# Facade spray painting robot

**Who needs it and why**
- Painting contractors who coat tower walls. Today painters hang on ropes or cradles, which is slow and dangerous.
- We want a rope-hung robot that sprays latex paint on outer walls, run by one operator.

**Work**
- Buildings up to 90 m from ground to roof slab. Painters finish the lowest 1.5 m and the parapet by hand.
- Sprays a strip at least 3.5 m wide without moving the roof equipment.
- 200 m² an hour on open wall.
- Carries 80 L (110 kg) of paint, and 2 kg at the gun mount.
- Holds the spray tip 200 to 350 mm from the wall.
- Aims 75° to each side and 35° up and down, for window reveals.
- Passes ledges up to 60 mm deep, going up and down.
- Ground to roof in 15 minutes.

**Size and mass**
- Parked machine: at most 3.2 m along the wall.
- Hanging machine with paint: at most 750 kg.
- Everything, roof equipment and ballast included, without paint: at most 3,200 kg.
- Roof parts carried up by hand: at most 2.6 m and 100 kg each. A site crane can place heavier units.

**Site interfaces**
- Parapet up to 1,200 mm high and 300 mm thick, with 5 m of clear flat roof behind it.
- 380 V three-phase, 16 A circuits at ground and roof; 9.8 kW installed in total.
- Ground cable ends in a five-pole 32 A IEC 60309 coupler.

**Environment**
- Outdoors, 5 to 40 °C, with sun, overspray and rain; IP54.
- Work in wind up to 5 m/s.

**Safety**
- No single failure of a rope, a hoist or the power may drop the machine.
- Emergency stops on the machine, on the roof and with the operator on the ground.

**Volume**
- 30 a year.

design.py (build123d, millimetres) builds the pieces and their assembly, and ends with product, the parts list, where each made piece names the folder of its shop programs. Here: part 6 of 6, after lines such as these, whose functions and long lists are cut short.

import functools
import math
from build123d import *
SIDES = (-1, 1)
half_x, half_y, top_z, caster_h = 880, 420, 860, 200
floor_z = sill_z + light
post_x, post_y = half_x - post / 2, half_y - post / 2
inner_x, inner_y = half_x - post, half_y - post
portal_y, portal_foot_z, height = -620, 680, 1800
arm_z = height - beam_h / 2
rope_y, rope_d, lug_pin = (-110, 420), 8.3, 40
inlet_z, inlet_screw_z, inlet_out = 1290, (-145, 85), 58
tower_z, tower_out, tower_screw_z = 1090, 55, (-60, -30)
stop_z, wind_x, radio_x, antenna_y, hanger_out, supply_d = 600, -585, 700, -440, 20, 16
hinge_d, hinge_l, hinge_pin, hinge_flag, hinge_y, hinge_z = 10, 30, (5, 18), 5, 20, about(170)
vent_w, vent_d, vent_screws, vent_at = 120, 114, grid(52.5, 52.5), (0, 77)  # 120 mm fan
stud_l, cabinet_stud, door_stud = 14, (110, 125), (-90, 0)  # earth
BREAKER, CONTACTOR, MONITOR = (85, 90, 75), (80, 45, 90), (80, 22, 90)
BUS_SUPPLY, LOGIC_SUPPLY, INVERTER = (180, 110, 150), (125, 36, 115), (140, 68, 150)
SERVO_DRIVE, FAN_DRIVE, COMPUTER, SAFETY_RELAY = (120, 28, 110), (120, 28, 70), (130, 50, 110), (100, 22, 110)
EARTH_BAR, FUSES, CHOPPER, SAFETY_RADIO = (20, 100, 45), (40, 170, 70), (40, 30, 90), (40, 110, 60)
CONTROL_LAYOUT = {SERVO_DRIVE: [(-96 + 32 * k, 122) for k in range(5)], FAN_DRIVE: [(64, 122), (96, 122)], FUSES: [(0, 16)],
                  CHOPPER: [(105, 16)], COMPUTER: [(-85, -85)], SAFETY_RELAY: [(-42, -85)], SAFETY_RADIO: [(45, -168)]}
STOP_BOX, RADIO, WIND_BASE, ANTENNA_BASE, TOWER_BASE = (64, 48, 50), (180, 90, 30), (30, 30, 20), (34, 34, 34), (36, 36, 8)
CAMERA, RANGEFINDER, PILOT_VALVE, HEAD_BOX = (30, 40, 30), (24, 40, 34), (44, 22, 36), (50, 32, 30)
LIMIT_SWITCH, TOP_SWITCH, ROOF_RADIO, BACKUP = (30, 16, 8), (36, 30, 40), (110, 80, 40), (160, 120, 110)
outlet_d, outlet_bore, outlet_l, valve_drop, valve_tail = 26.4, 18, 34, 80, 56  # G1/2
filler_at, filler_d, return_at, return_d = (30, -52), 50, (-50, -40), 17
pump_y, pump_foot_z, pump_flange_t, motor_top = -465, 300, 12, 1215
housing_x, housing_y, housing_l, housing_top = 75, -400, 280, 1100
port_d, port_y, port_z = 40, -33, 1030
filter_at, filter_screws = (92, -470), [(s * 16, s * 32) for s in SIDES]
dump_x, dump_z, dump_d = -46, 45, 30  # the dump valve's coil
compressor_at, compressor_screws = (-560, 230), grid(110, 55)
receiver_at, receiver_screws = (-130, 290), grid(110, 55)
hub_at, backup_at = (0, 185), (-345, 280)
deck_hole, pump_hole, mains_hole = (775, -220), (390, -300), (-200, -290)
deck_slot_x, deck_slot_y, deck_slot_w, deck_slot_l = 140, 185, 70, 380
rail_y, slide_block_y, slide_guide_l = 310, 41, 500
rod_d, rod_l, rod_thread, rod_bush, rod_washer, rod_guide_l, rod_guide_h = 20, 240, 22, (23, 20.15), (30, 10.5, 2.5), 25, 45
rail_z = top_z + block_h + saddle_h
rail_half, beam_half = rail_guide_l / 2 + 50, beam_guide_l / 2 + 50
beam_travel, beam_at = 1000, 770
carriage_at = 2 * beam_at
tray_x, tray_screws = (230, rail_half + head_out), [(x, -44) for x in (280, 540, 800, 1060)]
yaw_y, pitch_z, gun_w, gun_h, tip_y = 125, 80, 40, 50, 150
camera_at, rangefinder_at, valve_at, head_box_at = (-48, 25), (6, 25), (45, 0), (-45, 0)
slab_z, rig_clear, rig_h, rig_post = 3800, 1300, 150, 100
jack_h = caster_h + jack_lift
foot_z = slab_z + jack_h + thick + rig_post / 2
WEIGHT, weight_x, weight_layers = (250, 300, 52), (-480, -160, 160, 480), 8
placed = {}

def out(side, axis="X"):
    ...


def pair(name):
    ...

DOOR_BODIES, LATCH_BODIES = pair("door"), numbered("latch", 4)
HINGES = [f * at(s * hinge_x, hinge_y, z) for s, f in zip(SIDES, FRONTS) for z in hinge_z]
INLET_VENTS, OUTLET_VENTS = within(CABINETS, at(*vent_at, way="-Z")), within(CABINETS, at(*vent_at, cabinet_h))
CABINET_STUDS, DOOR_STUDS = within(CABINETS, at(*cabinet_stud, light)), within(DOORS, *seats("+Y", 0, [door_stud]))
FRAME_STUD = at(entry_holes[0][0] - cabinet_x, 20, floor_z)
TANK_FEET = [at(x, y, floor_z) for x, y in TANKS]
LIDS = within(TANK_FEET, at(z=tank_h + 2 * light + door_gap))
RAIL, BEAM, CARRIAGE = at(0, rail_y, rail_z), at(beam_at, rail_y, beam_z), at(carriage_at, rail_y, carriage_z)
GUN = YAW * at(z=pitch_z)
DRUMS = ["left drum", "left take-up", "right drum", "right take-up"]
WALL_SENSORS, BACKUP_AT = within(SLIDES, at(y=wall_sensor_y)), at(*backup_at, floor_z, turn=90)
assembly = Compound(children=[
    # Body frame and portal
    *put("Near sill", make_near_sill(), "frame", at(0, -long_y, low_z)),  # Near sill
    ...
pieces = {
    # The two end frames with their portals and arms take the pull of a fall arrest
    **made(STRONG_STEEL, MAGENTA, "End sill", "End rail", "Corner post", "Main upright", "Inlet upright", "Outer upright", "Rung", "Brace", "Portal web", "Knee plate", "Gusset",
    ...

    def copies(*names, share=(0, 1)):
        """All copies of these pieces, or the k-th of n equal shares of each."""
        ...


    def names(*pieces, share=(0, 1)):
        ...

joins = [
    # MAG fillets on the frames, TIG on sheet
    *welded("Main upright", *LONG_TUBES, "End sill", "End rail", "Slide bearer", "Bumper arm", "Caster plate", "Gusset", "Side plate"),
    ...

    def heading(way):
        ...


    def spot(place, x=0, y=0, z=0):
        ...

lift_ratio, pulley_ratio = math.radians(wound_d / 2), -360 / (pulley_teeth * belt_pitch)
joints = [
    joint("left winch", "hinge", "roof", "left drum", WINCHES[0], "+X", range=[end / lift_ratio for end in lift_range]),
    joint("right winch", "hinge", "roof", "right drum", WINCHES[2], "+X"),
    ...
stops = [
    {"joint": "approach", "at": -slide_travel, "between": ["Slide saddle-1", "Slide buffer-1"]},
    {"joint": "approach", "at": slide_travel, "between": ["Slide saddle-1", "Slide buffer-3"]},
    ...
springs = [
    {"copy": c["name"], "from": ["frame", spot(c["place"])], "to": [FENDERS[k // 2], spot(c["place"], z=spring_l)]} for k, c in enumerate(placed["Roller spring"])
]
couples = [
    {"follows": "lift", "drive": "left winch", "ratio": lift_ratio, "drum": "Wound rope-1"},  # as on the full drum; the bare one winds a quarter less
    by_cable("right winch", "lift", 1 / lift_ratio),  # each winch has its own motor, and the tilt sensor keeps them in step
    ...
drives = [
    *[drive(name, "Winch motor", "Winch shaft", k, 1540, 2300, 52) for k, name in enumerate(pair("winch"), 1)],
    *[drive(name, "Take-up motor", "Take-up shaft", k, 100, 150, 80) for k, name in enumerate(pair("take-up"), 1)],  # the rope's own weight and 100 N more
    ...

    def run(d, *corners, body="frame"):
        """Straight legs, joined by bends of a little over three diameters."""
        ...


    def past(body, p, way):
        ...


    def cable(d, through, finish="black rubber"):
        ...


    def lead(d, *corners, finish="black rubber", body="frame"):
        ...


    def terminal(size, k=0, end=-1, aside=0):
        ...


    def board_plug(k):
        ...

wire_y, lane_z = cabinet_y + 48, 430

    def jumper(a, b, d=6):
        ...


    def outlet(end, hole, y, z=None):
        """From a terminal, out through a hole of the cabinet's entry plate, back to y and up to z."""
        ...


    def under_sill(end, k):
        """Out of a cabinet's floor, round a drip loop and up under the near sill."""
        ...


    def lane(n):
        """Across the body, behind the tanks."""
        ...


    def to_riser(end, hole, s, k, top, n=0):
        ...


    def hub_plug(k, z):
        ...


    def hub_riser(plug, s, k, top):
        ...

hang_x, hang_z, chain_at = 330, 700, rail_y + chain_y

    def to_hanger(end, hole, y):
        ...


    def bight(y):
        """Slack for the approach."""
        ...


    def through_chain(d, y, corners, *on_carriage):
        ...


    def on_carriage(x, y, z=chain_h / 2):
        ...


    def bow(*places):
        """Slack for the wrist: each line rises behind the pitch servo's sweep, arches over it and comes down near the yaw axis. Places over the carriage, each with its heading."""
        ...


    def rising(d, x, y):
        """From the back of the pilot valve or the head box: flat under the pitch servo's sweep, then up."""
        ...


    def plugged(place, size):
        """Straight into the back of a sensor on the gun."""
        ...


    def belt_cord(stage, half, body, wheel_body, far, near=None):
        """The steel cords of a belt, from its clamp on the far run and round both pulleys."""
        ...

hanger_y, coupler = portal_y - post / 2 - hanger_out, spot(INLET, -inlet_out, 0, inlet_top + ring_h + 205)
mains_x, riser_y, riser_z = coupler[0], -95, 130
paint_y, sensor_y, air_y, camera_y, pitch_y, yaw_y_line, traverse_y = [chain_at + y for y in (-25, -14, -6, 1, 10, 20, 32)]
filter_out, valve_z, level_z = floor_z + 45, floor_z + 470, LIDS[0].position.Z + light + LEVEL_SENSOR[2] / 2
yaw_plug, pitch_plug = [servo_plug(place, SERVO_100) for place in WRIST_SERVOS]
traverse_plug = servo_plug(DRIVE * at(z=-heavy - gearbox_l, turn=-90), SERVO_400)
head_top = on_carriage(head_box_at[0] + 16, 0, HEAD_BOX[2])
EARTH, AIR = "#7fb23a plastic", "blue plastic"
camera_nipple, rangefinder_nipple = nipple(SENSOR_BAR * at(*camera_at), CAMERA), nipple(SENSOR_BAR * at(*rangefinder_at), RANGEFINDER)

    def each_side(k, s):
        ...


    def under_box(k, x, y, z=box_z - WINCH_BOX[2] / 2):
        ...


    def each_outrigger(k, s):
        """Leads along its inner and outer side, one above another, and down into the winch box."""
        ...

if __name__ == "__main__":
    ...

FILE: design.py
    # Supply rails
    #   380 V three-phase and earth, 16 A: inlet, breaker, phase monitor and two contactors in series; then the 48 V supply, the pump's inverter and the compressor.
    #     The breaker is worked, reset and padlocked by its handle on the left door
    #   48 V 85 A, behind the contactors, by a fuse to each: two fan controllers (40 A together) and five servo amplifiers (25 A together at their rating,
    #     35 A as the traverse reverses at its peak; 12 A and 36 A peak in each motor); the chopper takes what they return
    #   24 V 10 A, ahead of the contactors and through the backup supply, which bridges an hour without mains: computer, radios, safety relay, interface board,
    #     cabinet fans, sensors, and the amplifiers' logic and brakes
    #   24 V through the safety relay's outputs: contactor coils, safe torque off, the gun's valve and the dump valve
    #   5 V 1 A, made on the interface board
    #   380 V three-phase and earth, 16 A, on the roof: to the left winch box, and on to the right one with the stop circuit and the winches' bus
    #   Earth: from the bar to a stud on the frame, each cabinet and each door; to the rail and the gun by the servo cables and the conductive paint hose;
    #     from each winch box to a stud on the rig
    # Drivers and inputs
    #   Slide, traverse, yaw and pitch servos: an amplifier each, by one hybrid cable for motor, brake and encoder; the amplifier releases the brake
    #   Fans: a controller each, on CAN; they stop while the machine passes a window. Pump: the inverter, which the computer runs by RS-485 to hold the pressure;
    #     with the prime lever down it primes, circulates or flushes into the return hose at no pressure
    #   The CAN bus runs from the interface board by the computer to the fan controllers; 120 ohm end it on the board and in the last controller
    #   Level, pressure, wind and wall sensors, limit switches and signal tower: through the sensor hub to the interface board
    #   Gun valve and rangefinder: through the head box and the drag chain to the interface board. Camera and radio: Ethernet with power, from the computer
    #   Winch and take-up motors with their brakes and encoders, load pins, top switches and the catches' switches: the winch box of their side; its orders come by the roof radio
    #     Its two inverters share one DC link, and its braking resistor takes what they return in lowering; the resistor's thermal switch opens the box's contactors
    # Stops
    #   The machine's two buttons, the button on each winch box and the operator's remote all break one circuit, by the safety radios; so does a lost link
    #   On the machine the safety relay opens both contactors, takes the torque off, and cuts the gun's valve and the dump valve: the brakes close,
    #     the gun's spring shuts it and the paint's pressure is let back into the tank. On the roof the winch boxes open their contactors, and the brakes close
    #   Working ropes: a spray stroke moves 640 N from one to the other but leaves their sum, so an obstacle is told by the sum. Both winches stop when it is 10% off the weight
    #     that the computer works out from the paint's level and the height, when one rope pulls over 5 kN (1.25 times its most), and when one is slack (under 1 kN)
    #   Safety ropes: they run at 0.1 to 0.4 kN, and have no limit of slack. Both winches stop when a take-up's encoder lags its working drum by 50 mm of rope,
    #     when a safety rope pulls over 1.5 kN, and when the machine leans over 6 degrees. The encoders keep three turns on each drum
    # Recovery
    #   After a trip or a loss of mains on the machine, the backup supply keeps stop circuit, radios and tilt sensor alive, and the winches bring it down as usual
    #   Without the link, the key on either winch box bridges the radios alone: its hold-to-run buttons then run all four drums in step at a third of their speed
    #   Without mains on the roof, a cord on each of the four brakes releases it by hand, and the governors hold the descent under the catches' tripping speed
    # Each cable holds all its cores; plugs, unions, tees and the ties along the tubes are left out

    def bond(a, stud):
        """From an earth terminal to a stud on a cabinet's floor, or in a loop to one on its door."""
        x, y, z = end = spot(stud, z=stud_l)
        front = wire_y - 12
        if stud in CABINET_STUDS:
            return lead(4, a, (a[0], front, a[2]), (a[0], front, z + 40), (x, front, z + 40), (x, y, z + 40), end, finish=EARTH)
        return cable(4, run(4, a, (a[0], front, a[2]), (a[0], front, z - 80)) + past("frame", ((a[0] + x) / 2, front, z - 150), out(x))
                     + run(4, (x, y + 18, z - 80), (x, y + 18, z), end, body=DOOR_BODIES[x > 0]), EARTH)

    # The mains lead runs in a white conduit from the inlet along the deck
    conduit = [step for p, way in [((*mains_hole, top_z + 6), "+Z"), ((mains_hole[0] - 45, -365, 945), (-2, -3, 0)), ((-430, -450, 882), "-X"), ((-680, -460, 895), "-X"),
                                   ((-770, -480, 985), "+Z"), ((-post_x, -500, 1070), "-X"), ((mains_x, portal_y, inlet_z - 130), "+Z")] for step in past("frame", p, way)]

    cables = [
        *[c for k, s in enumerate(SIDES) for c in each_side(k, s)],
        *[c for k, s in enumerate(SIDES) for c in each_outrigger(k, s)],
        lead(14, under_box(0, 100, 25), under_box(0, 100, 25, foot_z), under_box(1, -100, 25, foot_z), under_box(1, -100, 25), body="roof"),
        lead(14, under_box(0, 0, 150), under_box(0, 0, 150, slab_z + 7), under_box(0, 0, 400, slab_z + 7), body="roof"),
        cable(rope_d, past("frame", (-post_x, rope_y[1] - 14, height + 160), "+Z") + past("frame", (-post_x, rope_y[1] - 90, height + 310), "-Y")
              + past("frame", (-post_x, rope_y[0] + 90, height + 265), (0, -4, -1)) + past("frame", (-post_x, rope_y[0] + 14, height + 160), "-Z"), "zinc steel"),
        belt_cord(RAIL, rail_half, "rail", "pulley", "beam"), belt_cord(BEAM, beam_half, "beam", "right beam idler", "carriage", "rail"),
        # The self-supporting supply cable comes up from the ground, through the cleat, and sags across to the coupler
        cable(supply_d, past("roof", (0, hanger_y, 0), "+Z") + past("frame", (0, hanger_y, arm_z - 40), "+Z") + past("frame", (0, hanger_y, arm_z + 20), "+Z")
              + past("frame", (0, hanger_y - 54, arm_z + 74), "-Y") + past("frame", (0, hanger_y - 108, arm_z + 20), "-Z") + past("frame", (-140, portal_y - 10, 1620), (-5, 4, -1))
              + past("frame", (-820, -60, 1520), (-3, 1, 0)) + past("frame", (mains_x - 10, -180, 1570), (0, -3, 1)) + past("frame", (mains_x, portal_y + 90, 1700), "-Y")
              + past("frame", coupler, "-Z")),
        cable(12, run(12, *outlet(terminal(BREAKER, 0, 1, -25), 10, -200, 785), (-470, -230, 785), (*mains_hole, 785), (*mains_hole, top_z - 20)) + conduit),
        cable(24, conduit, "white plastic"),
        # Earth
        lead(4, *outlet(terminal(EARTH_BAR, aside=-20), 0, FRAME_STUD.position.Y, floor_z + stud_l), finish=EARTH),
        jumper(terminal(BREAKER, aside=-38), terminal(EARTH_BAR, aside=-40), 4) | {"finish": EARTH},
        *[bond(terminal(size, aside=aside), studs[k]) for k, size in enumerate((EARTH_BAR, FUSES)) for aside, studs in ((40, CABINET_STUDS), (20, DOOR_STUDS))],
        # Inside the cabinets
        jumper(terminal(BREAKER, aside=25), terminal(CONTACTOR, 0, 1), 8), jumper(terminal(CONTACTOR), terminal(CONTACTOR, 1, 1), 8),
        jumper(terminal(CONTACTOR, 1, aside=-12), terminal(BUS_SUPPLY, 0, 1), 8), jumper(terminal(CONTACTOR, 1), terminal(INVERTER, 0, 1), 8),
        jumper(terminal(BREAKER), terminal(LOGIC_SUPPLY, 0, 1)), jumper(terminal(BREAKER, aside=14), terminal(MONITOR, 0, 1)),
        jumper(terminal(MONITOR), terminal(CONTACTOR, 0, 1, 12), 4),
        jumper(terminal(CONTACTOR, aside=-12), terminal(INVERTER, 0, 1, 20), 4), jumper(terminal(FUSES, aside=55), terminal(CHOPPER)),
        *[jumper(terminal(FUSES, 0, 1, 24 * (n - 3)), b) for n, b in enumerate(terminal(size, k) for size in (SERVO_DRIVE, FAN_DRIVE) for k in range(len(CONTROL_LAYOUT[size])))],
        # 24 V to the safety relay and its radio; the radio's stop channels; 24 V and safe torque off from amplifier to amplifier
        jumper(terminal(COMPUTER, aside=8), terminal(SAFETY_RELAY, aside=-5), 4), jumper(terminal(COMPUTER, aside=-8), terminal(SAFETY_RADIO, aside=-40), 4),
        jumper(terminal(SAFETY_RADIO, 0, 1, -40), terminal(SAFETY_RELAY, 0, 1, -5), 5), jumper(terminal(SAFETY_RELAY, 0, 1, -2), terminal(SERVO_DRIVE, 0, 1, -6), 4),
        *[jumper(terminal(SERVO_DRIVE, k, 1, 6), terminal(SERVO_DRIVE, k + 1, 1, -6), 3) for k in range(len(CONTROL_LAYOUT[SERVO_DRIVE]) - 1)],
        # EtherCAT from amplifier to amplifier, and CAN to the fan controllers
        *[jumper(terminal(size, k, aside=6), terminal(size, k + 1, aside=-6), 3) for size in (SERVO_DRIVE, FAN_DRIVE) for k in range(len(CONTROL_LAYOUT[size]) - 1)],
        *[jumper(terminal(COMPUTER, 0, 1, aside), terminal(size, aside=-6), 3) for aside, size in ((-6, SERVO_DRIVE), (2, FAN_DRIVE))],
        jumper(terminal(COMPUTER), board_plug("CAN"), 5), jumper(terminal(COMPUTER, 0, 1, 15), board_plug("24 V"), 5), jumper(terminal(SAFETY_RELAY, 0, 1, 5), board_plug("stop"), 4),

        *[lead(3, a, (a[0], wire_y + 12, a[2]), (a[0], wire_y + 12, spot(v)[2] - 12), spot(v, -44, 0, -12), spot(v, -44, 0, 10), spot(v, -vent_d / 2, 0, 10))
          for a, v in zip((terminal(LOGIC_SUPPLY, 0, 1, 10), terminal(COMPUTER, 0, 1, 8)), OUTLET_VENTS)],
        # Between them: both poles of the 48 V in 25 mm2 and RS-485; 24 V by way of the backup supply; under the sill the contactors' coils, safe torque off and the left stop button
        *[lead(d, *outlet(a, 9 - n, lane(n % 3), lane_z + 16 * (n // 3)), *reversed(outlet(b, n, lane(n % 3), lane_z + 16 * (n // 3))))
          for n, (d, a, b) in enumerate([(11, terminal(BUS_SUPPLY, aside=20), terminal(FUSES, aside=-70)), (11, terminal(BUS_SUPPLY, aside=-20), terminal(FUSES, aside=-40)),
                                         (5, terminal(INVERTER, aside=-20), terminal(COMPUTER, aside=15))])],
        *[lead(7, *outlet(a, hole, lane(0), lane_z + 16), (backup_at[0] + s * 25, lane(0), lane_z + 16), spot(BACKUP_AT, -50, -s * 25, lane_z + 16 - floor_z), spot(BACKUP_AT, -50, -s * 25, BACKUP[2]))
          for s, a, hole in ((-1, terminal(LOGIC_SUPPLY), 6), (1, terminal(COMPUTER, aside=-15), 3))],
        lead(8, *under_sill(terminal(CONTACTOR, aside=12), 0), *reversed(under_sill(terminal(SAFETY_RELAY, aside=5), 1))),
        cable(10, run(10, *outlet(terminal(INVERTER), 19, lane(6), lane_z), (0, lane(6), lane_z), (0, lane(6), 785), (0, pump_hole[1] + 15, 785), (*pump_hole, 785), (*pump_hole, top_z + 4))
              + past("frame", (pump_hole[0] - 90, pump_hole[1] - 30, top_z + 55), (-3, -1, 1)) + run(10, (housing_x + 20, housing_y + port_y, port_z), (48, housing_y + port_y, port_z)), "light grey plastic"),
        lead(8, *outlet(terminal(CONTACTOR, 1, aside=12), 16, compressor_at[1] - 55)),
        lead(8, *outlet(board_plug("hub"), 10, lane(6), lane_z), (hub_plug(8, 0)[0][0], lane(6), lane_z), *reversed(hub_plug(8, lane_z - 70))),
        lead(5, *hub_plug(3, 330), (-60, hub_at[1] - 80, 330), (-60, pump_y + 80, 330), (filter_at[0], pump_y + 80, 315), (filter_at[0], filter_at[1] + 24, 315)),
        lead(5, *outlet(terminal(SAFETY_RELAY, aside=-2), 16, lane(4), lane_z + 16), *[(filter_at[0] + dump_x + 11, y, z)
             for y, z in ((lane(4), lane_z + 16), (filter_at[1], lane_z + 16), (filter_at[1], floor_z + dump_z + dump_d / 2))]),
        # Up the portal
        lead(5, *hub_riser(1, -1, 5, top_z + 45), (16 - inner_x, -post_y, top_z + 45), (16 - inner_x, -post_y, 1540), (16 - inner_x, portal_y + 34, 1712), (wind_x, portal_y + 34, 1712),
             (wind_x, portal_y + 34, height + 10), (wind_x, portal_y + WIND_BASE[1] / 2, height + 10)),
        lead(6, *hub_riser(2, -1, 3, top_z + 12 + 10), (tower_out - inner_x, portal_y, top_z + 22), (tower_out - inner_x, portal_y, tower_z)),
        lead(6, *to_riser(terminal(COMPUTER, 0, 1, -15), 9, 1, 5, top_z + 45), (inner_x - 16, -post_y + 8, top_z + 45), (inner_x - 16, -post_y + 8, 1540), (inner_x - 16, -235, 1712),
             (inner_x - 16, rope_y[0] - 34, 1712), (radio_x, rope_y[0] - 34, 1712), (radio_x, rope_y[0] - 34, height)),
        lead(5, *to_riser(terminal(SAFETY_RADIO, 0, 1, 40), 8, 1, 3, top_z + 60), (inner_x - 26, -post_y, top_z + 60), (inner_x - 26, -post_y, 1500), (inner_x - 26, antenna_y, 1600),
             (inner_x - 26, antenna_y, height + 17), (post_x - ANTENNA_BASE[1] / 2, antenna_y, height + 17)),
        # To the rail and the carriage
        cable(8, run(8, *to_hanger(terminal(SERVO_DRIVE, 2, 1), 15, traverse_y)) + bight(traverse_y)
              + run(8, (deck_slot_x, traverse_y, top_z - 40), (deck_slot_x, traverse_y, rail_z + 5), (tray_x[0], rail_y - 80, rail_z + 5), (traverse_plug[0] + 32, rail_y - 80, rail_z + 5),
                    (traverse_plug[0] + 32, *traverse_plug[1:]), traverse_plug, body="rail")),
        cable(8, through_chain(8, yaw_y_line, to_hanger(terminal(SERVO_DRIVE, 3, 1), 14, yaw_y_line), on_carriage(116, yaw_y_line - rail_y), on_carriage(116, yaw_y), (carriage_at + 116, *yaw_plug[1:]), yaw_plug)),
        cable(8, through_chain(8, pitch_y, to_hanger(terminal(SERVO_DRIVE, 4, 1), 13, pitch_y), on_carriage(90, pitch_y - rail_y), on_carriage(90, pitch_y - rail_y, riser_z))
              + bow((70, -20, 275, (-1, 4, 0)), (62, 105, 215, (2, 2, -1)), (125, yaw_y, 185, (4, 0, -1))) + past("wrist", pitch_plug, "-Z")),
        cable(7, through_chain(7, sensor_y, to_hanger(board_plug("head"), 11, sensor_y), on_carriage(head_box_at[0], sensor_y - rail_y), on_carriage(head_box_at[0], -HEAD_BOX[1] / 2))),
        lead(4, head_top, on_carriage(head_box_at[0] + 16, 0, 52), on_carriage(valve_at[0] - 12, 0, 52), on_carriage(valve_at[0] - 12, 0, PILOT_VALVE[2]), body="carriage"),
        cable(4, rising(4, head_box_at[0] + 16, -HEAD_BOX[1] / 2) + bow((-18, 0, 270, "+Y"), (-8, 80, 195, "-Z"))
              + plugged(rangefinder_at, RANGEFINDER)),
        cable(6, through_chain(6, camera_y, to_hanger(terminal(COMPUTER, 0, 1, -20), 12, camera_y), on_carriage(-65, camera_y - rail_y), on_carriage(-65, camera_y - rail_y, riser_z))
              + bow((-52, -15, 275, "+Y"), (-40, 75, 200, "-Z")) + plugged(camera_at, CAMERA)),
        # Paint from the pump through the filter to the gun, 1/4 inch bore; air from the compressor through the receiver and the pilot valve
        lead(12, (42, pump_y, 540), (filter_at[0], pump_y, 540), (*filter_at, floor_z + 215)),
        lead(10, (filter_at[0], filter_at[1] + 24, floor_z + 24), (filter_at[0], -320, floor_z + 24), (filter_at[0], -320, 800), spot(LIDS[1], *return_at, 800 - LIDS[1].position.Z),
             spot(LIDS[1], *return_at, -40), finish="grey rubber"),  # back from the relief and dump valves
        cable(12, through_chain(12, paint_y, [(filter_at[0] + 46, filter_at[1], filter_out), (190, filter_at[1], filter_out), (190, -340, filter_out), (60, -340, filter_out), (60, lane(2), filter_out),
                                              (hang_x + 100, paint_y, filter_out), (hang_x + 100, paint_y, hang_z + 80), (hang_x, paint_y, hang_z + 80), (hang_x, paint_y, hang_z)],
                                on_carriage(-110, paint_y - rail_y), on_carriage(-110, riser_y + 20), on_carriage(-110, riser_y + 20, riser_z))
              + bow((-95, 5, 290, "+Y"), (-90, 100, 225, (-1, 2, -4)), (-110, 130, 130, "-Z"), (-62, 130, 80, "+X")) + past("gun", spot(GUN, -gun_w / 2 - 14, 5, -8), "+X")),
        lead(8, (compressor_at[0] + 58, compressor_at[1], floor_z + 190), (compressor_at[0] + 58, compressor_at[1], valve_z), (receiver_at[0] - 80, receiver_at[1], valve_z),
             (receiver_at[0] - 18, receiver_at[1], valve_z), finish=AIR),
        cable(6, through_chain(6, air_y, [(receiver_at[0] + 18, receiver_at[1], valve_z), (receiver_at[0] + 90, receiver_at[1], valve_z), (receiver_at[0] + 90, receiver_at[1], 480),
                                          (hang_x + 80, receiver_at[1], 480), (hang_x + 80, air_y, 600), (hang_x + 80, air_y, hang_z + 45), (hang_x, air_y, hang_z + 45), (hang_x, air_y, hang_z)],
                               on_carriage(valve_at[0], air_y - rail_y), on_carriage(valve_at[0], -PILOT_VALVE[1] / 2)), AIR),
        cable(6, rising(6, valve_at[0] - 14, -PILOT_VALVE[1] / 2) + bow((18, -20, 250, "+Y"), (0, 32, 135, "-Z")) + past("gun", spot(GUN, y=-58), "+Y"), AIR),
        # Purge air for the lenses, taken off ahead of the pilot valve
        cable(4, rising(4, valve_at[0] + 14, -PILOT_VALVE[1] / 2) + bow((40, 20, 295, "+Y"), (12, 150, 250, (0, 1, -2))) + past("gun", rangefinder_nipple, "-Z"), AIR),
        lead(4, rangefinder_nipple, *[(*p[:2], rangefinder_nipple[2] + 16) for p in (rangefinder_nipple, camera_nipple)], camera_nipple, finish=AIR, body="gun"),
    ]

    # ------------------------------------------------------------ order of assembly

    def fit(way, travel, *pieces, share=(0, 1)):
        """A step for each piece; a tuple is a bought unit, whose parts come together."""
        units = [p if isinstance(p, tuple) else (p,) for p in pieces]
        return [{"put": names(*unit, share=share), "from": heading(way), "travel": travel} for unit in units]

    def insert(*pieces, share=(0, 1), travel=60, sense=1):
        """Screws, nuts and the like, each along its own axis."""
        steps = {}
        for name in pieces:
            for c in copies(name, share=share):
                way = tuple(round(v, 6) for v in c["place"].z_axis.direction * sense)
                steps.setdefault((name, way), []).append(c["name"])
        return [{"put": put, "from": way, "travel": travel} for (_, way), put in steps.items()]

    def lay(name, how, share=(0, 1)):
        return [{"put": [copy], "in_place": how} for copy in names(name, share=share)]

    def built(name, way, travel, *steps):
        """Built aside, then fitted as one."""
        return [{"group": name, "steps": sum(steps, [])}, {"put": ["@" + name], "from": heading(way), "travel": travel}]

    def both(steps):
        """The left one, then the right one."""
        return [step for k, s in enumerate(SIDES) for step in steps(pair("")[k], s, (k, 2))]

    body_steps = (
        fit("+Z", 60, "Near sill") + fit("+Z", 60, "Cross member", share=(0, 2)) + fit("+Z", 60, "Far sill", "Main upright", "Corner post")
        + fit("-Z", 60, "End sill", "Caster plate") + fit("+Z", 1500, "Floor", "Side plate", "Side post", "End rail", "Near rail", "Far rail")
        + [step for k, s in enumerate(SIDES) for step in fit(out(s), 20, "Fan pad", share=(k, 2))]
        + fit("+Z", 900, "Cross member", share=(1, 2)) + fit("+Z", 950, "Gusset", "Slide bearer")
        + fit("-Y", 400, "Bumper arm", "Cabinet bearer", "Jamb", "Rung", "Portal web", "Brace", "Inlet upright", "Outer upright")
        + fit("-Y", 300, "Cage stub", "Bay bar", "Cage post", "Cage bar", "Hood bar") + fit("+Z", 900, "Pump plate")
        + insert("Post cap", "Tube cap", "Bumper sleeve", "Frame stud") + insert("Panel nut", "Duct nut", "Bearer nut", "Floor nut", "Hub nut", "Hood nut", travel=20)
    )

    top_steps = (
        built("top frame", "+Z", 220, fit("+Z", 120, "Portal beam", "Left arm", "Right arm"), *[fit(out(SIDES[k % 2]), 20, "Knee plate", share=(k, 4)) for k in range(4)],
              fit("+Z", 120, "Rope beam", "Rope lug"), insert("Arm cap"))
        + fit("+Z", 120, "Rope socket") + insert("Socket bolt", "Socket washer", "Socket nut") + insert("Split pin", travel=25) + lay("Rope bead", "threaded")
        + fit("-Z", 60, ("Caster top", "Caster fork", "Caster wheel")) + insert("Caster screw")
        + fit("+Z", 120, ("Bumper stud", "Bumper roller")) + insert("Bumper nut", "Bumper plug")
    )

    def tank_steps(side, s, share):
        return built(side + "tank", "+Z", 700, fit("+Z", 60, "Tank bottom", "Tank shell", "Tank top", share=share), fit("-Z", 40, "Tank outlet", share=share), insert("Lid nut", share=share))

    paint_steps = (
        fit("+Y", 400, "Sensor hub", "Backup supply", "Compressor", "Air receiver") + insert("Floor screw") + fit("-Y", 200, ("Filter manifold", "Prime lever")) + insert("Filter screw", travel=240)
        + both(tank_steps) + insert("Tank screw") + fit("-Z", 40, "Tank valve") + fit("+Z", 150, "Lid gasket", "Tank lid") + insert("Lid screw", "Level nut", "Filler plug") + insert("Small grommet", share=(2, 3))
        + fit("+Z", 150, "Level sensor") + insert("Bay screw", travel=130)
        + fit("+Z", 620, ("Pump body", "Pump motor", "Pump rod")) + insert("Pump screw", "Pump motor screw")
        + built("pump housing", "+Z", 380, fit("+Z", 20, "Housing foot"), fit("+Z", 250, "Housing wall", share=(0, 2)),
                fit("+Z", 250, "Housing wall", share=(1, 2)), fit("+Z", 20, "Housing lid"))
        + insert("Housing screw", "Housing grommet") + fit("-Y", 150, "Pump hood") + insert("Hood screw", travel=20)
    )

    def cabinet_steps(side, s, share):
        if s < 0:
            inside = fit("-Y", 160, "Power chassis", ("Main breaker", "Isolator shaft"), "Contactor", "Phase monitor", "Earth bar", "Bus supply", "Logic supply", "Pump inverter") + insert("Power screw")
            door = fit("-Y", 40, "Power door", ("Isolator plate", "Isolator handle")) + insert("Door screw", share=(0, 5))
        else:
            inside = (fit("-Y", 20, "Control chassis") + fit("+Y", 20, "Standoff") + fit("-Y", 20, "Interface board") + insert("Board screw")
                      + fit("-Y", 160, "Servo drive", "Fan drive", "Fuse block", "Brake chopper", "Computer", "Safety relay", "Safety radio") + insert("Control screw"))
            door = fit("-Y", 40, "Door")
        hung = {"put": ["@" + side + "door"], "turn": {"at": spot(HINGES[2 * share[0]]), "axis": heading(out(s, "Z")), "angle": 80}, "from": heading("+Z"), "travel": hinge_pin[1] + 2}
        return (
            built(side + "cabinet", "-Y", 300, fit("-Y", 260, "Cabinet shell", "Chassis spacer", "Cabinet bottom", "Cabinet top", "Cabinet front", share=share),
                  fit(out(s), 20, "Hinge pin", share=share), insert("Cabinet stud", share=share, travel=20), insert("Small grommet", share=(share[0], 3), travel=20), fit("+Y", 20, "Cable entry", share=share), insert("Entry screw", share=share), fit("-Z", 20, "Air filter", share=share), fit("+Z", 20, "Cabinet fan", share=share),
                  insert("Vent screw", share=(share[0], 4)), insert("Vent screw", share=(share[0] + 2, 4)))
            + insert("Cabinet screw", share=share) + built(side + "chassis", "-Y", 300, inside) + insert("Chassis screw", share=share)
            + fit("-Y", 40, "Door gasket", share=share)
            + [{"group": side + "door", "steps": door + fit(out(s), 20, "Hinge flag", share=share) + fit("-Y", 40, "Door handle", share=share)
                + sum((fit("+Y", 30, ("Latch case", "Latch cam"), share=(n, 4)) + insert("Door screw", share=(n + 1, 5)) for n in (2 * share[0], 2 * share[0] + 1)), [])
                + insert("Door stud", "Handle screw", share=share)}, hung]
        )

    def fan_steps(side, s, share):
        return (
            fit(out(s), 60, "End panel", share=share) + insert("Panel screw", "Fan grommet", share=share)
            + built(side + "fan", out(s), 300, fit(out(s), 100, "Fan foot", "Fan arm", "Fan plate", share=share), fit("-Y", 60, ("Fan motor", "Fan rotor"), share=share),
                    insert("Fan motor screw", share=share))
            + insert("Fan foot screw", share=share) + fit("-Y", 20, side.capitalize() + "propeller") + insert("Propeller screw", share=share)
            + built(side + "duct", out(s), 500, fit(out(-s), 500, "Fan duct", "Fan grille", share=share), fit(out(s), 420, "Duct trim", share=share))
            + insert("Duct screw", share=share, travel=20)
        )

    panel_steps = fit("+Y", 20, "Back panel") + insert("Back screw") + fit("+Y", 900, "Deck") + fit("+Z", 60, "Rain roof") + insert("Deck screw", "Deck grommet", "Pump grommet", "Slot trim")

    fitting_steps = (
        fit("-X", 60, "Mains inlet") + insert("Inlet screw") + fit("+Z", 60, ("Mains ring", "Mains coupler"))
        + fit("+X", 60, "Tower bracket") + insert("Tower screw") + fit("+X", 100, ("Tower base", "Tower lamps")) + insert("Fitting screw", share=(0, 7))
        + fit("-Y", 60, ("Stop box", "Stop button"), "Cable hanger") + fit("+Z", 60, "Radio", "Antenna", ("Anemometer", "Wind cups"))
        + [step for k in range(1, 7) for step in insert("Fitting screw", share=(k, 7))]
    )

    def stop_steps(kind, share):
        stop = built(f"{kind.lower()} stop {share[0] + 1}", "+Z", 30, fit("+Z", 30, f"{kind} stop", share=share), insert(f"{kind} buffer", share=share))
        return stop + insert(f"{kind} stop screw", share=share, travel=40)

    def slide_steps(side, s, share):
        k = share[0]
        bearings = ("Fixed outer ring", "Fixed inner ring")
        return fit("+Z", 20, "Slide shim", share=share) + built(
            side + "slide", "+Z", 120,
            fit("+Z", 100, "Slide beam", "Guide pin", "Block pin", "Slide guide", share=share), insert("Slide guide screw", share=share),
            fit("+Y", 450, "Slide block", share=(2 * k, 4)), fit("+Y", 450, "Slide block", share=(2 * k + 1, 4)),
            *[stop_steps("Slide", (2 * k + n, 4)) for n in (0, 1)], fit("+Z", 100, "Slide saddle", "Motor block", share=share), insert("Slide block screw", "Motor block screw", share=share),
            fit("+Y", 40, bearings, share=(2 * k, 4)), fit("+Y", 40, bearings, share=(2 * k + 1, 4)),
            fit("+Y", 40, "Bearing retainer", share=share), insert("Retainer screw", share=share),
            fit("+Y", 1400, ("Ball screw", "Ball nut"), share=share), insert("Nut screw", share=share), insert("Locknut", share=share, travel=100),
            fit("-Y", 60, "Coupling", ("Slide servo", "Slide rotor"), share=share), insert("Slide servo screw", "Coupling screw", "Lock screw", share=share),
            built(side + "end block", "+Y", 150, fit("-Y", 30, "End block", ("Free outer ring", "Free inner ring"), share=share)), insert("End block screw", share=share),
            fit("+Z", 60, "Screw cover", share=share), insert("Cover screw", share=share),
            *[built(f"rod guide {n + 1}", "-Z", 40, fit("-Z", 40, "Rod guide", share=(n, 4)), insert("Rod bush", share=(n, 4))) for n in (2 * k, 2 * k + 1)], insert("Slide screw", share=(2 * k, 4)),
            built(side + "fender", "+Y", rod_l + 10, fit("-Y", 120, "Roller bracket", "Roller skid", "Roller rod", share=share), insert("Roller bracket screw", share=share),
                  fit("-Y", rod_l + 10, "Roller spring", share=share)), insert("Rod washer", "Rod screw", share=share, travel=30),
            fit("+Y", 20, ("Roller fork", "Wall roller"), share=share), insert("Roller screw", share=share),
            fit("+Z", 60, "Wall sensor", share=share), insert("Wall sensor screw", share=share),
        ) + insert("Slide screw", share=(2 * k + 1, 4), travel=25)

    def top_plate_steps(head):
        return insert("Top plate screw", share=(head, 4)) + stop_steps("Rail", (head, 4))

    def head_steps(head, way, idler):
        """The plates at one end of a profile, each with its jack, and the idler between them."""
        own, rings = (idler, 3), ("Idler outer ring", "Idler inner ring")

        def jacked(plate, up, k):
            jack = (2 * idler + k, 6)
            return built(f"jack {jack[0] + 1}", way, 60, fit(up, 30, plate, share=own), insert("Jack block", "Jack block screw", "Jack nut", "Jack screw", share=jack))

        return (jacked("Top plate", "+Z", 1) + top_plate_steps(head) + jacked("Bottom plate", "-Z", 0) + insert("Bottom plate screw", share=(head, 4), travel=20)
                + built(f"idler {idler + 1}", way, 120, fit("-Z", 20, "Idler", share=own), fit("-Z", 20, rings, share=(2 * idler, 6)), fit("+Z", 40, "Idler spacer", share=own),
                        fit("+Z", 20, rings, share=(2 * idler + 1, 6)), fit("-Z", 90, "Idler axle", share=own), fit("+Z", 60, "Idler sleeve", share=own))
                + insert("Axle screw", share=own, travel=20))

    def belt_steps(k, belt, jaws):
        """The jaws lie behind the belt before it is threaded round."""
        return (sum((fit(way, 250, "Belt jaw", share=(n, 3)) for n, way in jaws), []) + lay(belt, "threaded") + fit("+Y", 80, "Belt clamp", share=(k, 2))
                + insert("Clamp screw", share=(k, 2)) + insert("Jaw screw", share=(k, 3)))

    def striker_steps(k):
        return fit("-Z", 40, "Striker", share=(k, 2)) + insert("Striker screw", share=(k, 2))

    def wrist_drive(k, way):
        share = (k, 2)
        return (fit(way, 40, ("Wrist gear", "Wrist output", "Wave generator"), "Wrist adapter", share=share) + insert("Gear screw", share=share)
                + fit(way, 40, ("Wrist servo", "Wrist rotor"), share=share) + insert("Wrist servo screw", "Generator screw", "Adapter plug", share=share, travel=40))

    stage_steps = (
        built("rail", "+Z", 120, fit("+Z", 40, "Rail profile", "Rail guide"), insert("Rail guide screw"),
              fit("+Y", 60, "Limit switch"), insert("Switch screw", travel=20), fit("-Y", 80, "Belt anchor", "Chain tray"), insert("Anchor screw", "Tray screw", "Tray nut"))
        + insert("Float bush", travel=20, sense=-1) + insert("Rail screw", "Float screw", travel=20)
        + built("traverse drive", "+X", 120, fit("-Z", 80, "Drive plate", ("Gearbox", "Gearbox output", "Gearbox input"), ("Traverse servo", "Traverse rotor")),
                insert("Gearbox screw", "Traverse servo screw", "Input screw"), fit("+Z", 60, "Drive pulley", "Pulley stub"), insert("Pulley screw", "Stub screw"))
        + insert("Bottom plate screw", share=(1, 4), travel=20) + built("bearing plate", "+Z", 30, fit("-Z", 20, "Bearing plate", ("Stub bearing", "Stub ring")), insert("Stub bearing screw"))
        + top_plate_steps(1) + insert("Stub ring screw")
        # The saddle is tightened on its blocks as they stand on the guides, and run from end to end before the beam covers their screws
        + fit("-X", 2300, "Beam block", share=(1, 2)) + fit("-X", 2300, "Beam block", share=(0, 2))
        + built("saddle", "+Z", 60, fit("+Z", 40, "Beam saddle"), striker_steps(0)) + insert("Beam block screw")
        + built("beam", "-X", 2500, fit("+Z", 20, "Beam profile", "Beam guide"), insert("Beam guide screw"), head_steps(2, "-X", 1)) + insert("Beam screw", travel=20)
        + head_steps(0, "-X", 0) + belt_steps(0, "Rail belt", [(0, "+Y")])
        + built("carriage", "+X", 600, fit("-Z", 40, "Carriage", "Carriage block"), insert("Carriage screw"), striker_steps(1), fit("+Z", 20, "Pilot valve", "Head box"), insert("Head screw"))
        + head_steps(3, "+X", 2) + belt_steps(1, "Beam belt", [(1, "+Y"), (2, "+X")])
        + [{"put": [name], "path": [(0, -70, 0), (0, 0, 300)]} for name in names("Jaw screw", share=(2, 3))] + wrist_drive(0, "-Z")
        + fit("+Z", 20, "Yaw foot") + insert("Output screw", share=(0, 2))
        + built("pitch drive", "+X", 60, fit("+X", 20, "Yaw cheek"), wrist_drive(1, "+X"), fit("-X", 20, "Gun mount"), insert("Output screw", share=(1, 2)))
        + insert("Cheek screw") + fit("-X", 40, ("Spray gun", "Tip guard")) + insert("Gun screw")
        + fit("+Z", 20, "Sensor bar") + insert("Sensor bar screw") + fit("+Z", 20, "Camera", "Rangefinder") + insert("Camera screw")
        + lay("Drag chain", "threaded") + insert("Chain screw", travel=20)
    )

    def trestle_steps(k, name, *uprights):
        share = (k, 2)
        return built(name, "+Z", 100, fit("+Z", 60, "Stand foot", share=share), fit("+Z", 60, *uprights), fit("+Z", 20, "Stand flange", share=share),
                     fit("-Z", 60, "Rig caster plate", ("Rig caster top", "Rig caster fork", "Rig caster wheel"), share=share), insert("Rig caster screw", share=(k, 3)),
                     fit("-Z", 60, ("Rig jack", "Rig jack foot"), share=share), insert("Rig caster screw", share=(4 + k, 6), travel=jack_h))

    def winch_steps(n, s):
        share, motor = (n, 4), [("Winch motor", "Winch shaft"), ("Take-up motor", "Take-up shaft")][n % 2]
        drum = built(DRUMS[n], "+Z", 550, fit("+X", 220, "Drum barrel", share=share), *[fit(out(end), 20, "End flange", share=(2 * n + k, 8)) for k, end in enumerate(SIDES)],
                     fit("+X", 200, "Drum hub", "Drum key", share=share), lay("Wound rope", "wound", share), insert("Rope stop", share=share))
        frame = (fit("-Z", 20, "Drum pan", "Winch tie", share=share) + ([] if n % 2 else fit("-Z", 20, "Winch post", share=(n // 2, 2))) + fit("-Z", 20, "Winch foot", share=share)
                 + fit(out(-s), 20, "Motor cheek", share=share) + fit(out(s), 20, "Catch cheek", share=share))
        return built(f"winch {n + 1}", "+Z", 200, frame, fit("+Z", 400, ("Drum bearing", "Drum ring"), share=share), insert("Bearing screw", share=share), drum,
                     fit(out(-s), 660, "Drum axle", share=share), fit(out(-s), 200, motor, share=(n // 2, 2)), fit(out(s), 140, ("Catch housing", "Catch hub"), share=share),
                     insert("Torque bolt", "Hub screw", share=share), fit("+Z", 560, "Drum guard", share=share), insert("Guard screw", share=share, travel=20)
                     ) + insert("Winch washer", "Winch bolt", share=share)

    def roof_steps(side, s, share):
        k = share[0]
        front, rear, splices = (2 * k, 4), (2 * k + 1, 4), [fit(out((-1) ** n, "Y"), 20, "Splice flange", share=(4 * k + n, 8)) for n in range(4)]
        sheaves = [{"put": names("Sheave hub", "Sheave", share=own), "path": [(0, 40, 0), (0, 0, -220)]} for own in (front, rear)]
        return (
            built(side + "outrigger", "+Z", 100, fit("+Z", 160, "Outrigger", share=share), fit("+X", 160, "Outrigger sleeve", share=share), fit("-Z", 20, "Seat flange", share=front),
                  splices[0], fit("-Y", 20, "Tip plate", share=share), fit("+Z", 20, "Rope keeper", share=share),
                  fit("-Z", 20, "Rope guide", share=share), sheaves, fit("-Z", 20, "Fairlead", "Top switch", share=share),
                  insert("Load pin", share=share, travel=170), insert("Outrigger screw", "Top switch screw", share=share),
                  fit("-Y", 20, ("Roof safety radio", "Roof radio")[k]), insert("Roof radio screw", share=share))
            + built(side + "rear outrigger", "+Z", 300, fit("+Z", 160, "Rear outrigger", share=share), fit("-Z", 20, "Seat flange", share=rear), splices[3],
                    fit("+Z", 60, "Tie-back lug", "Winch seat", share=share))
            + built(side + "middle outrigger", "+Z", 300, fit("+Z", 160, "Middle outrigger", share=share), splices[1], splices[2])
        )

    rig_steps = (
        trestle_steps(0, "front trestle", "Stand") + trestle_steps(1, "rear trestle", "Rear stand", "Weight post") + insert("Rig stud") + both(roof_steps) + insert("Rig bolt", "Rig nut")
        + [step for n in range(len(DRUMS)) for step in winch_steps(n, SIDES[n // 2])]
        + [step for k in range(weight_layers) for step in fit("+Z", 480, "Counterweight", share=(k, weight_layers))]
        + fit("+Y", 20, ("Winch box", "Winch stop")) + fit("-Y", 20, "Braking resistor") + insert("Winch box screw", travel=140) + fit("+Z", 20, ("Remote", "Remote stop"))
    )

    order = (body_steps + top_steps + paint_steps + both(cabinet_steps) + both(fan_steps) + panel_steps + fitting_steps
             + both(slide_steps) + stage_steps + rig_steps)

    # ------------------------------------------------------------ the product

    def move(seconds, sweep=None, band=None, **more):
        more |= {} if sweep is None else {"traverse": sweep - beam_at}
        more |= {} if band is None else {"left winch": -band * 200 / lift_ratio}
        return {"move": {name.replace("_", " "): value for name, value in more.items()}, "seconds": seconds}

    product = {
        "name": "Facade spray painting robot",
        "yearly": 30,
        "pieces": pieces,
        "bodies": {body: [c["name"] for c in copies(*placed) if c["body"] == body] for body in ["roof", *[j["moves"] for j in joints]]},
        "joins": joins,
        "joints": joints,
        "stops": stops,
        "springs": springs,
        "couples": couples,
        "slings": [["Drag chain-1", "rail", "carriage"]],  # hinged links that roll along, drawn as one piece
        "drives": drives,
        "tools": [{"on": "Spray gun-1", "at": spot(GUN, y=tip_y), "payload_kg": 2}],
        "cables": cables,
        "order": order,
        "show": [move(1.5, band=4, left_fan=720, right_fan=-720), move(0.8, approach=120, pitch=-15, pump=18, left_fan=1440, right_fan=-1440),
                 move(2, sweep=-beam_at, pump=-18, left_fan=2880, right_fan=-2880), move(0.8, band=3, yaw=45, pitch=15, pump=18, left_fan=3600, right_fan=-3600),
                 move(2, sweep=beam_at, yaw=-45, pump=-18, left_fan=5040, right_fan=-5040),
                 move(1.2, band=0, approach=0, yaw=0, pitch=0, pump=0, left_fan=5760, right_fan=-5760)],
        "carries": [{"on": names("Tank bottom"), "newtons": 1080}],
        "stands": False,  # it hangs at work, and stands on its braked casters between jobs
        "mounted": names("Rig jack foot"),  # the roof carries the rig, which stands on its jacks at work
        # The power is what is installed: 6400 W on the machine and 3400 W on the roof
        "spec": {"grams": 3040000, "volts": 380, "watts": 9800, "ip": 54,
                 # From the tank's outlet on, the paint runs in bought valves, hoses, pump and gun, which are drawn solid
                 "flows": [{"of": "paint", "bar": 0, "in": spot(lid, *return_at), "out": spot(foot, z=-outlet_l / 2), "bore": 10} for lid, foot in zip(LIDS, TANK_FEET)]},
    }
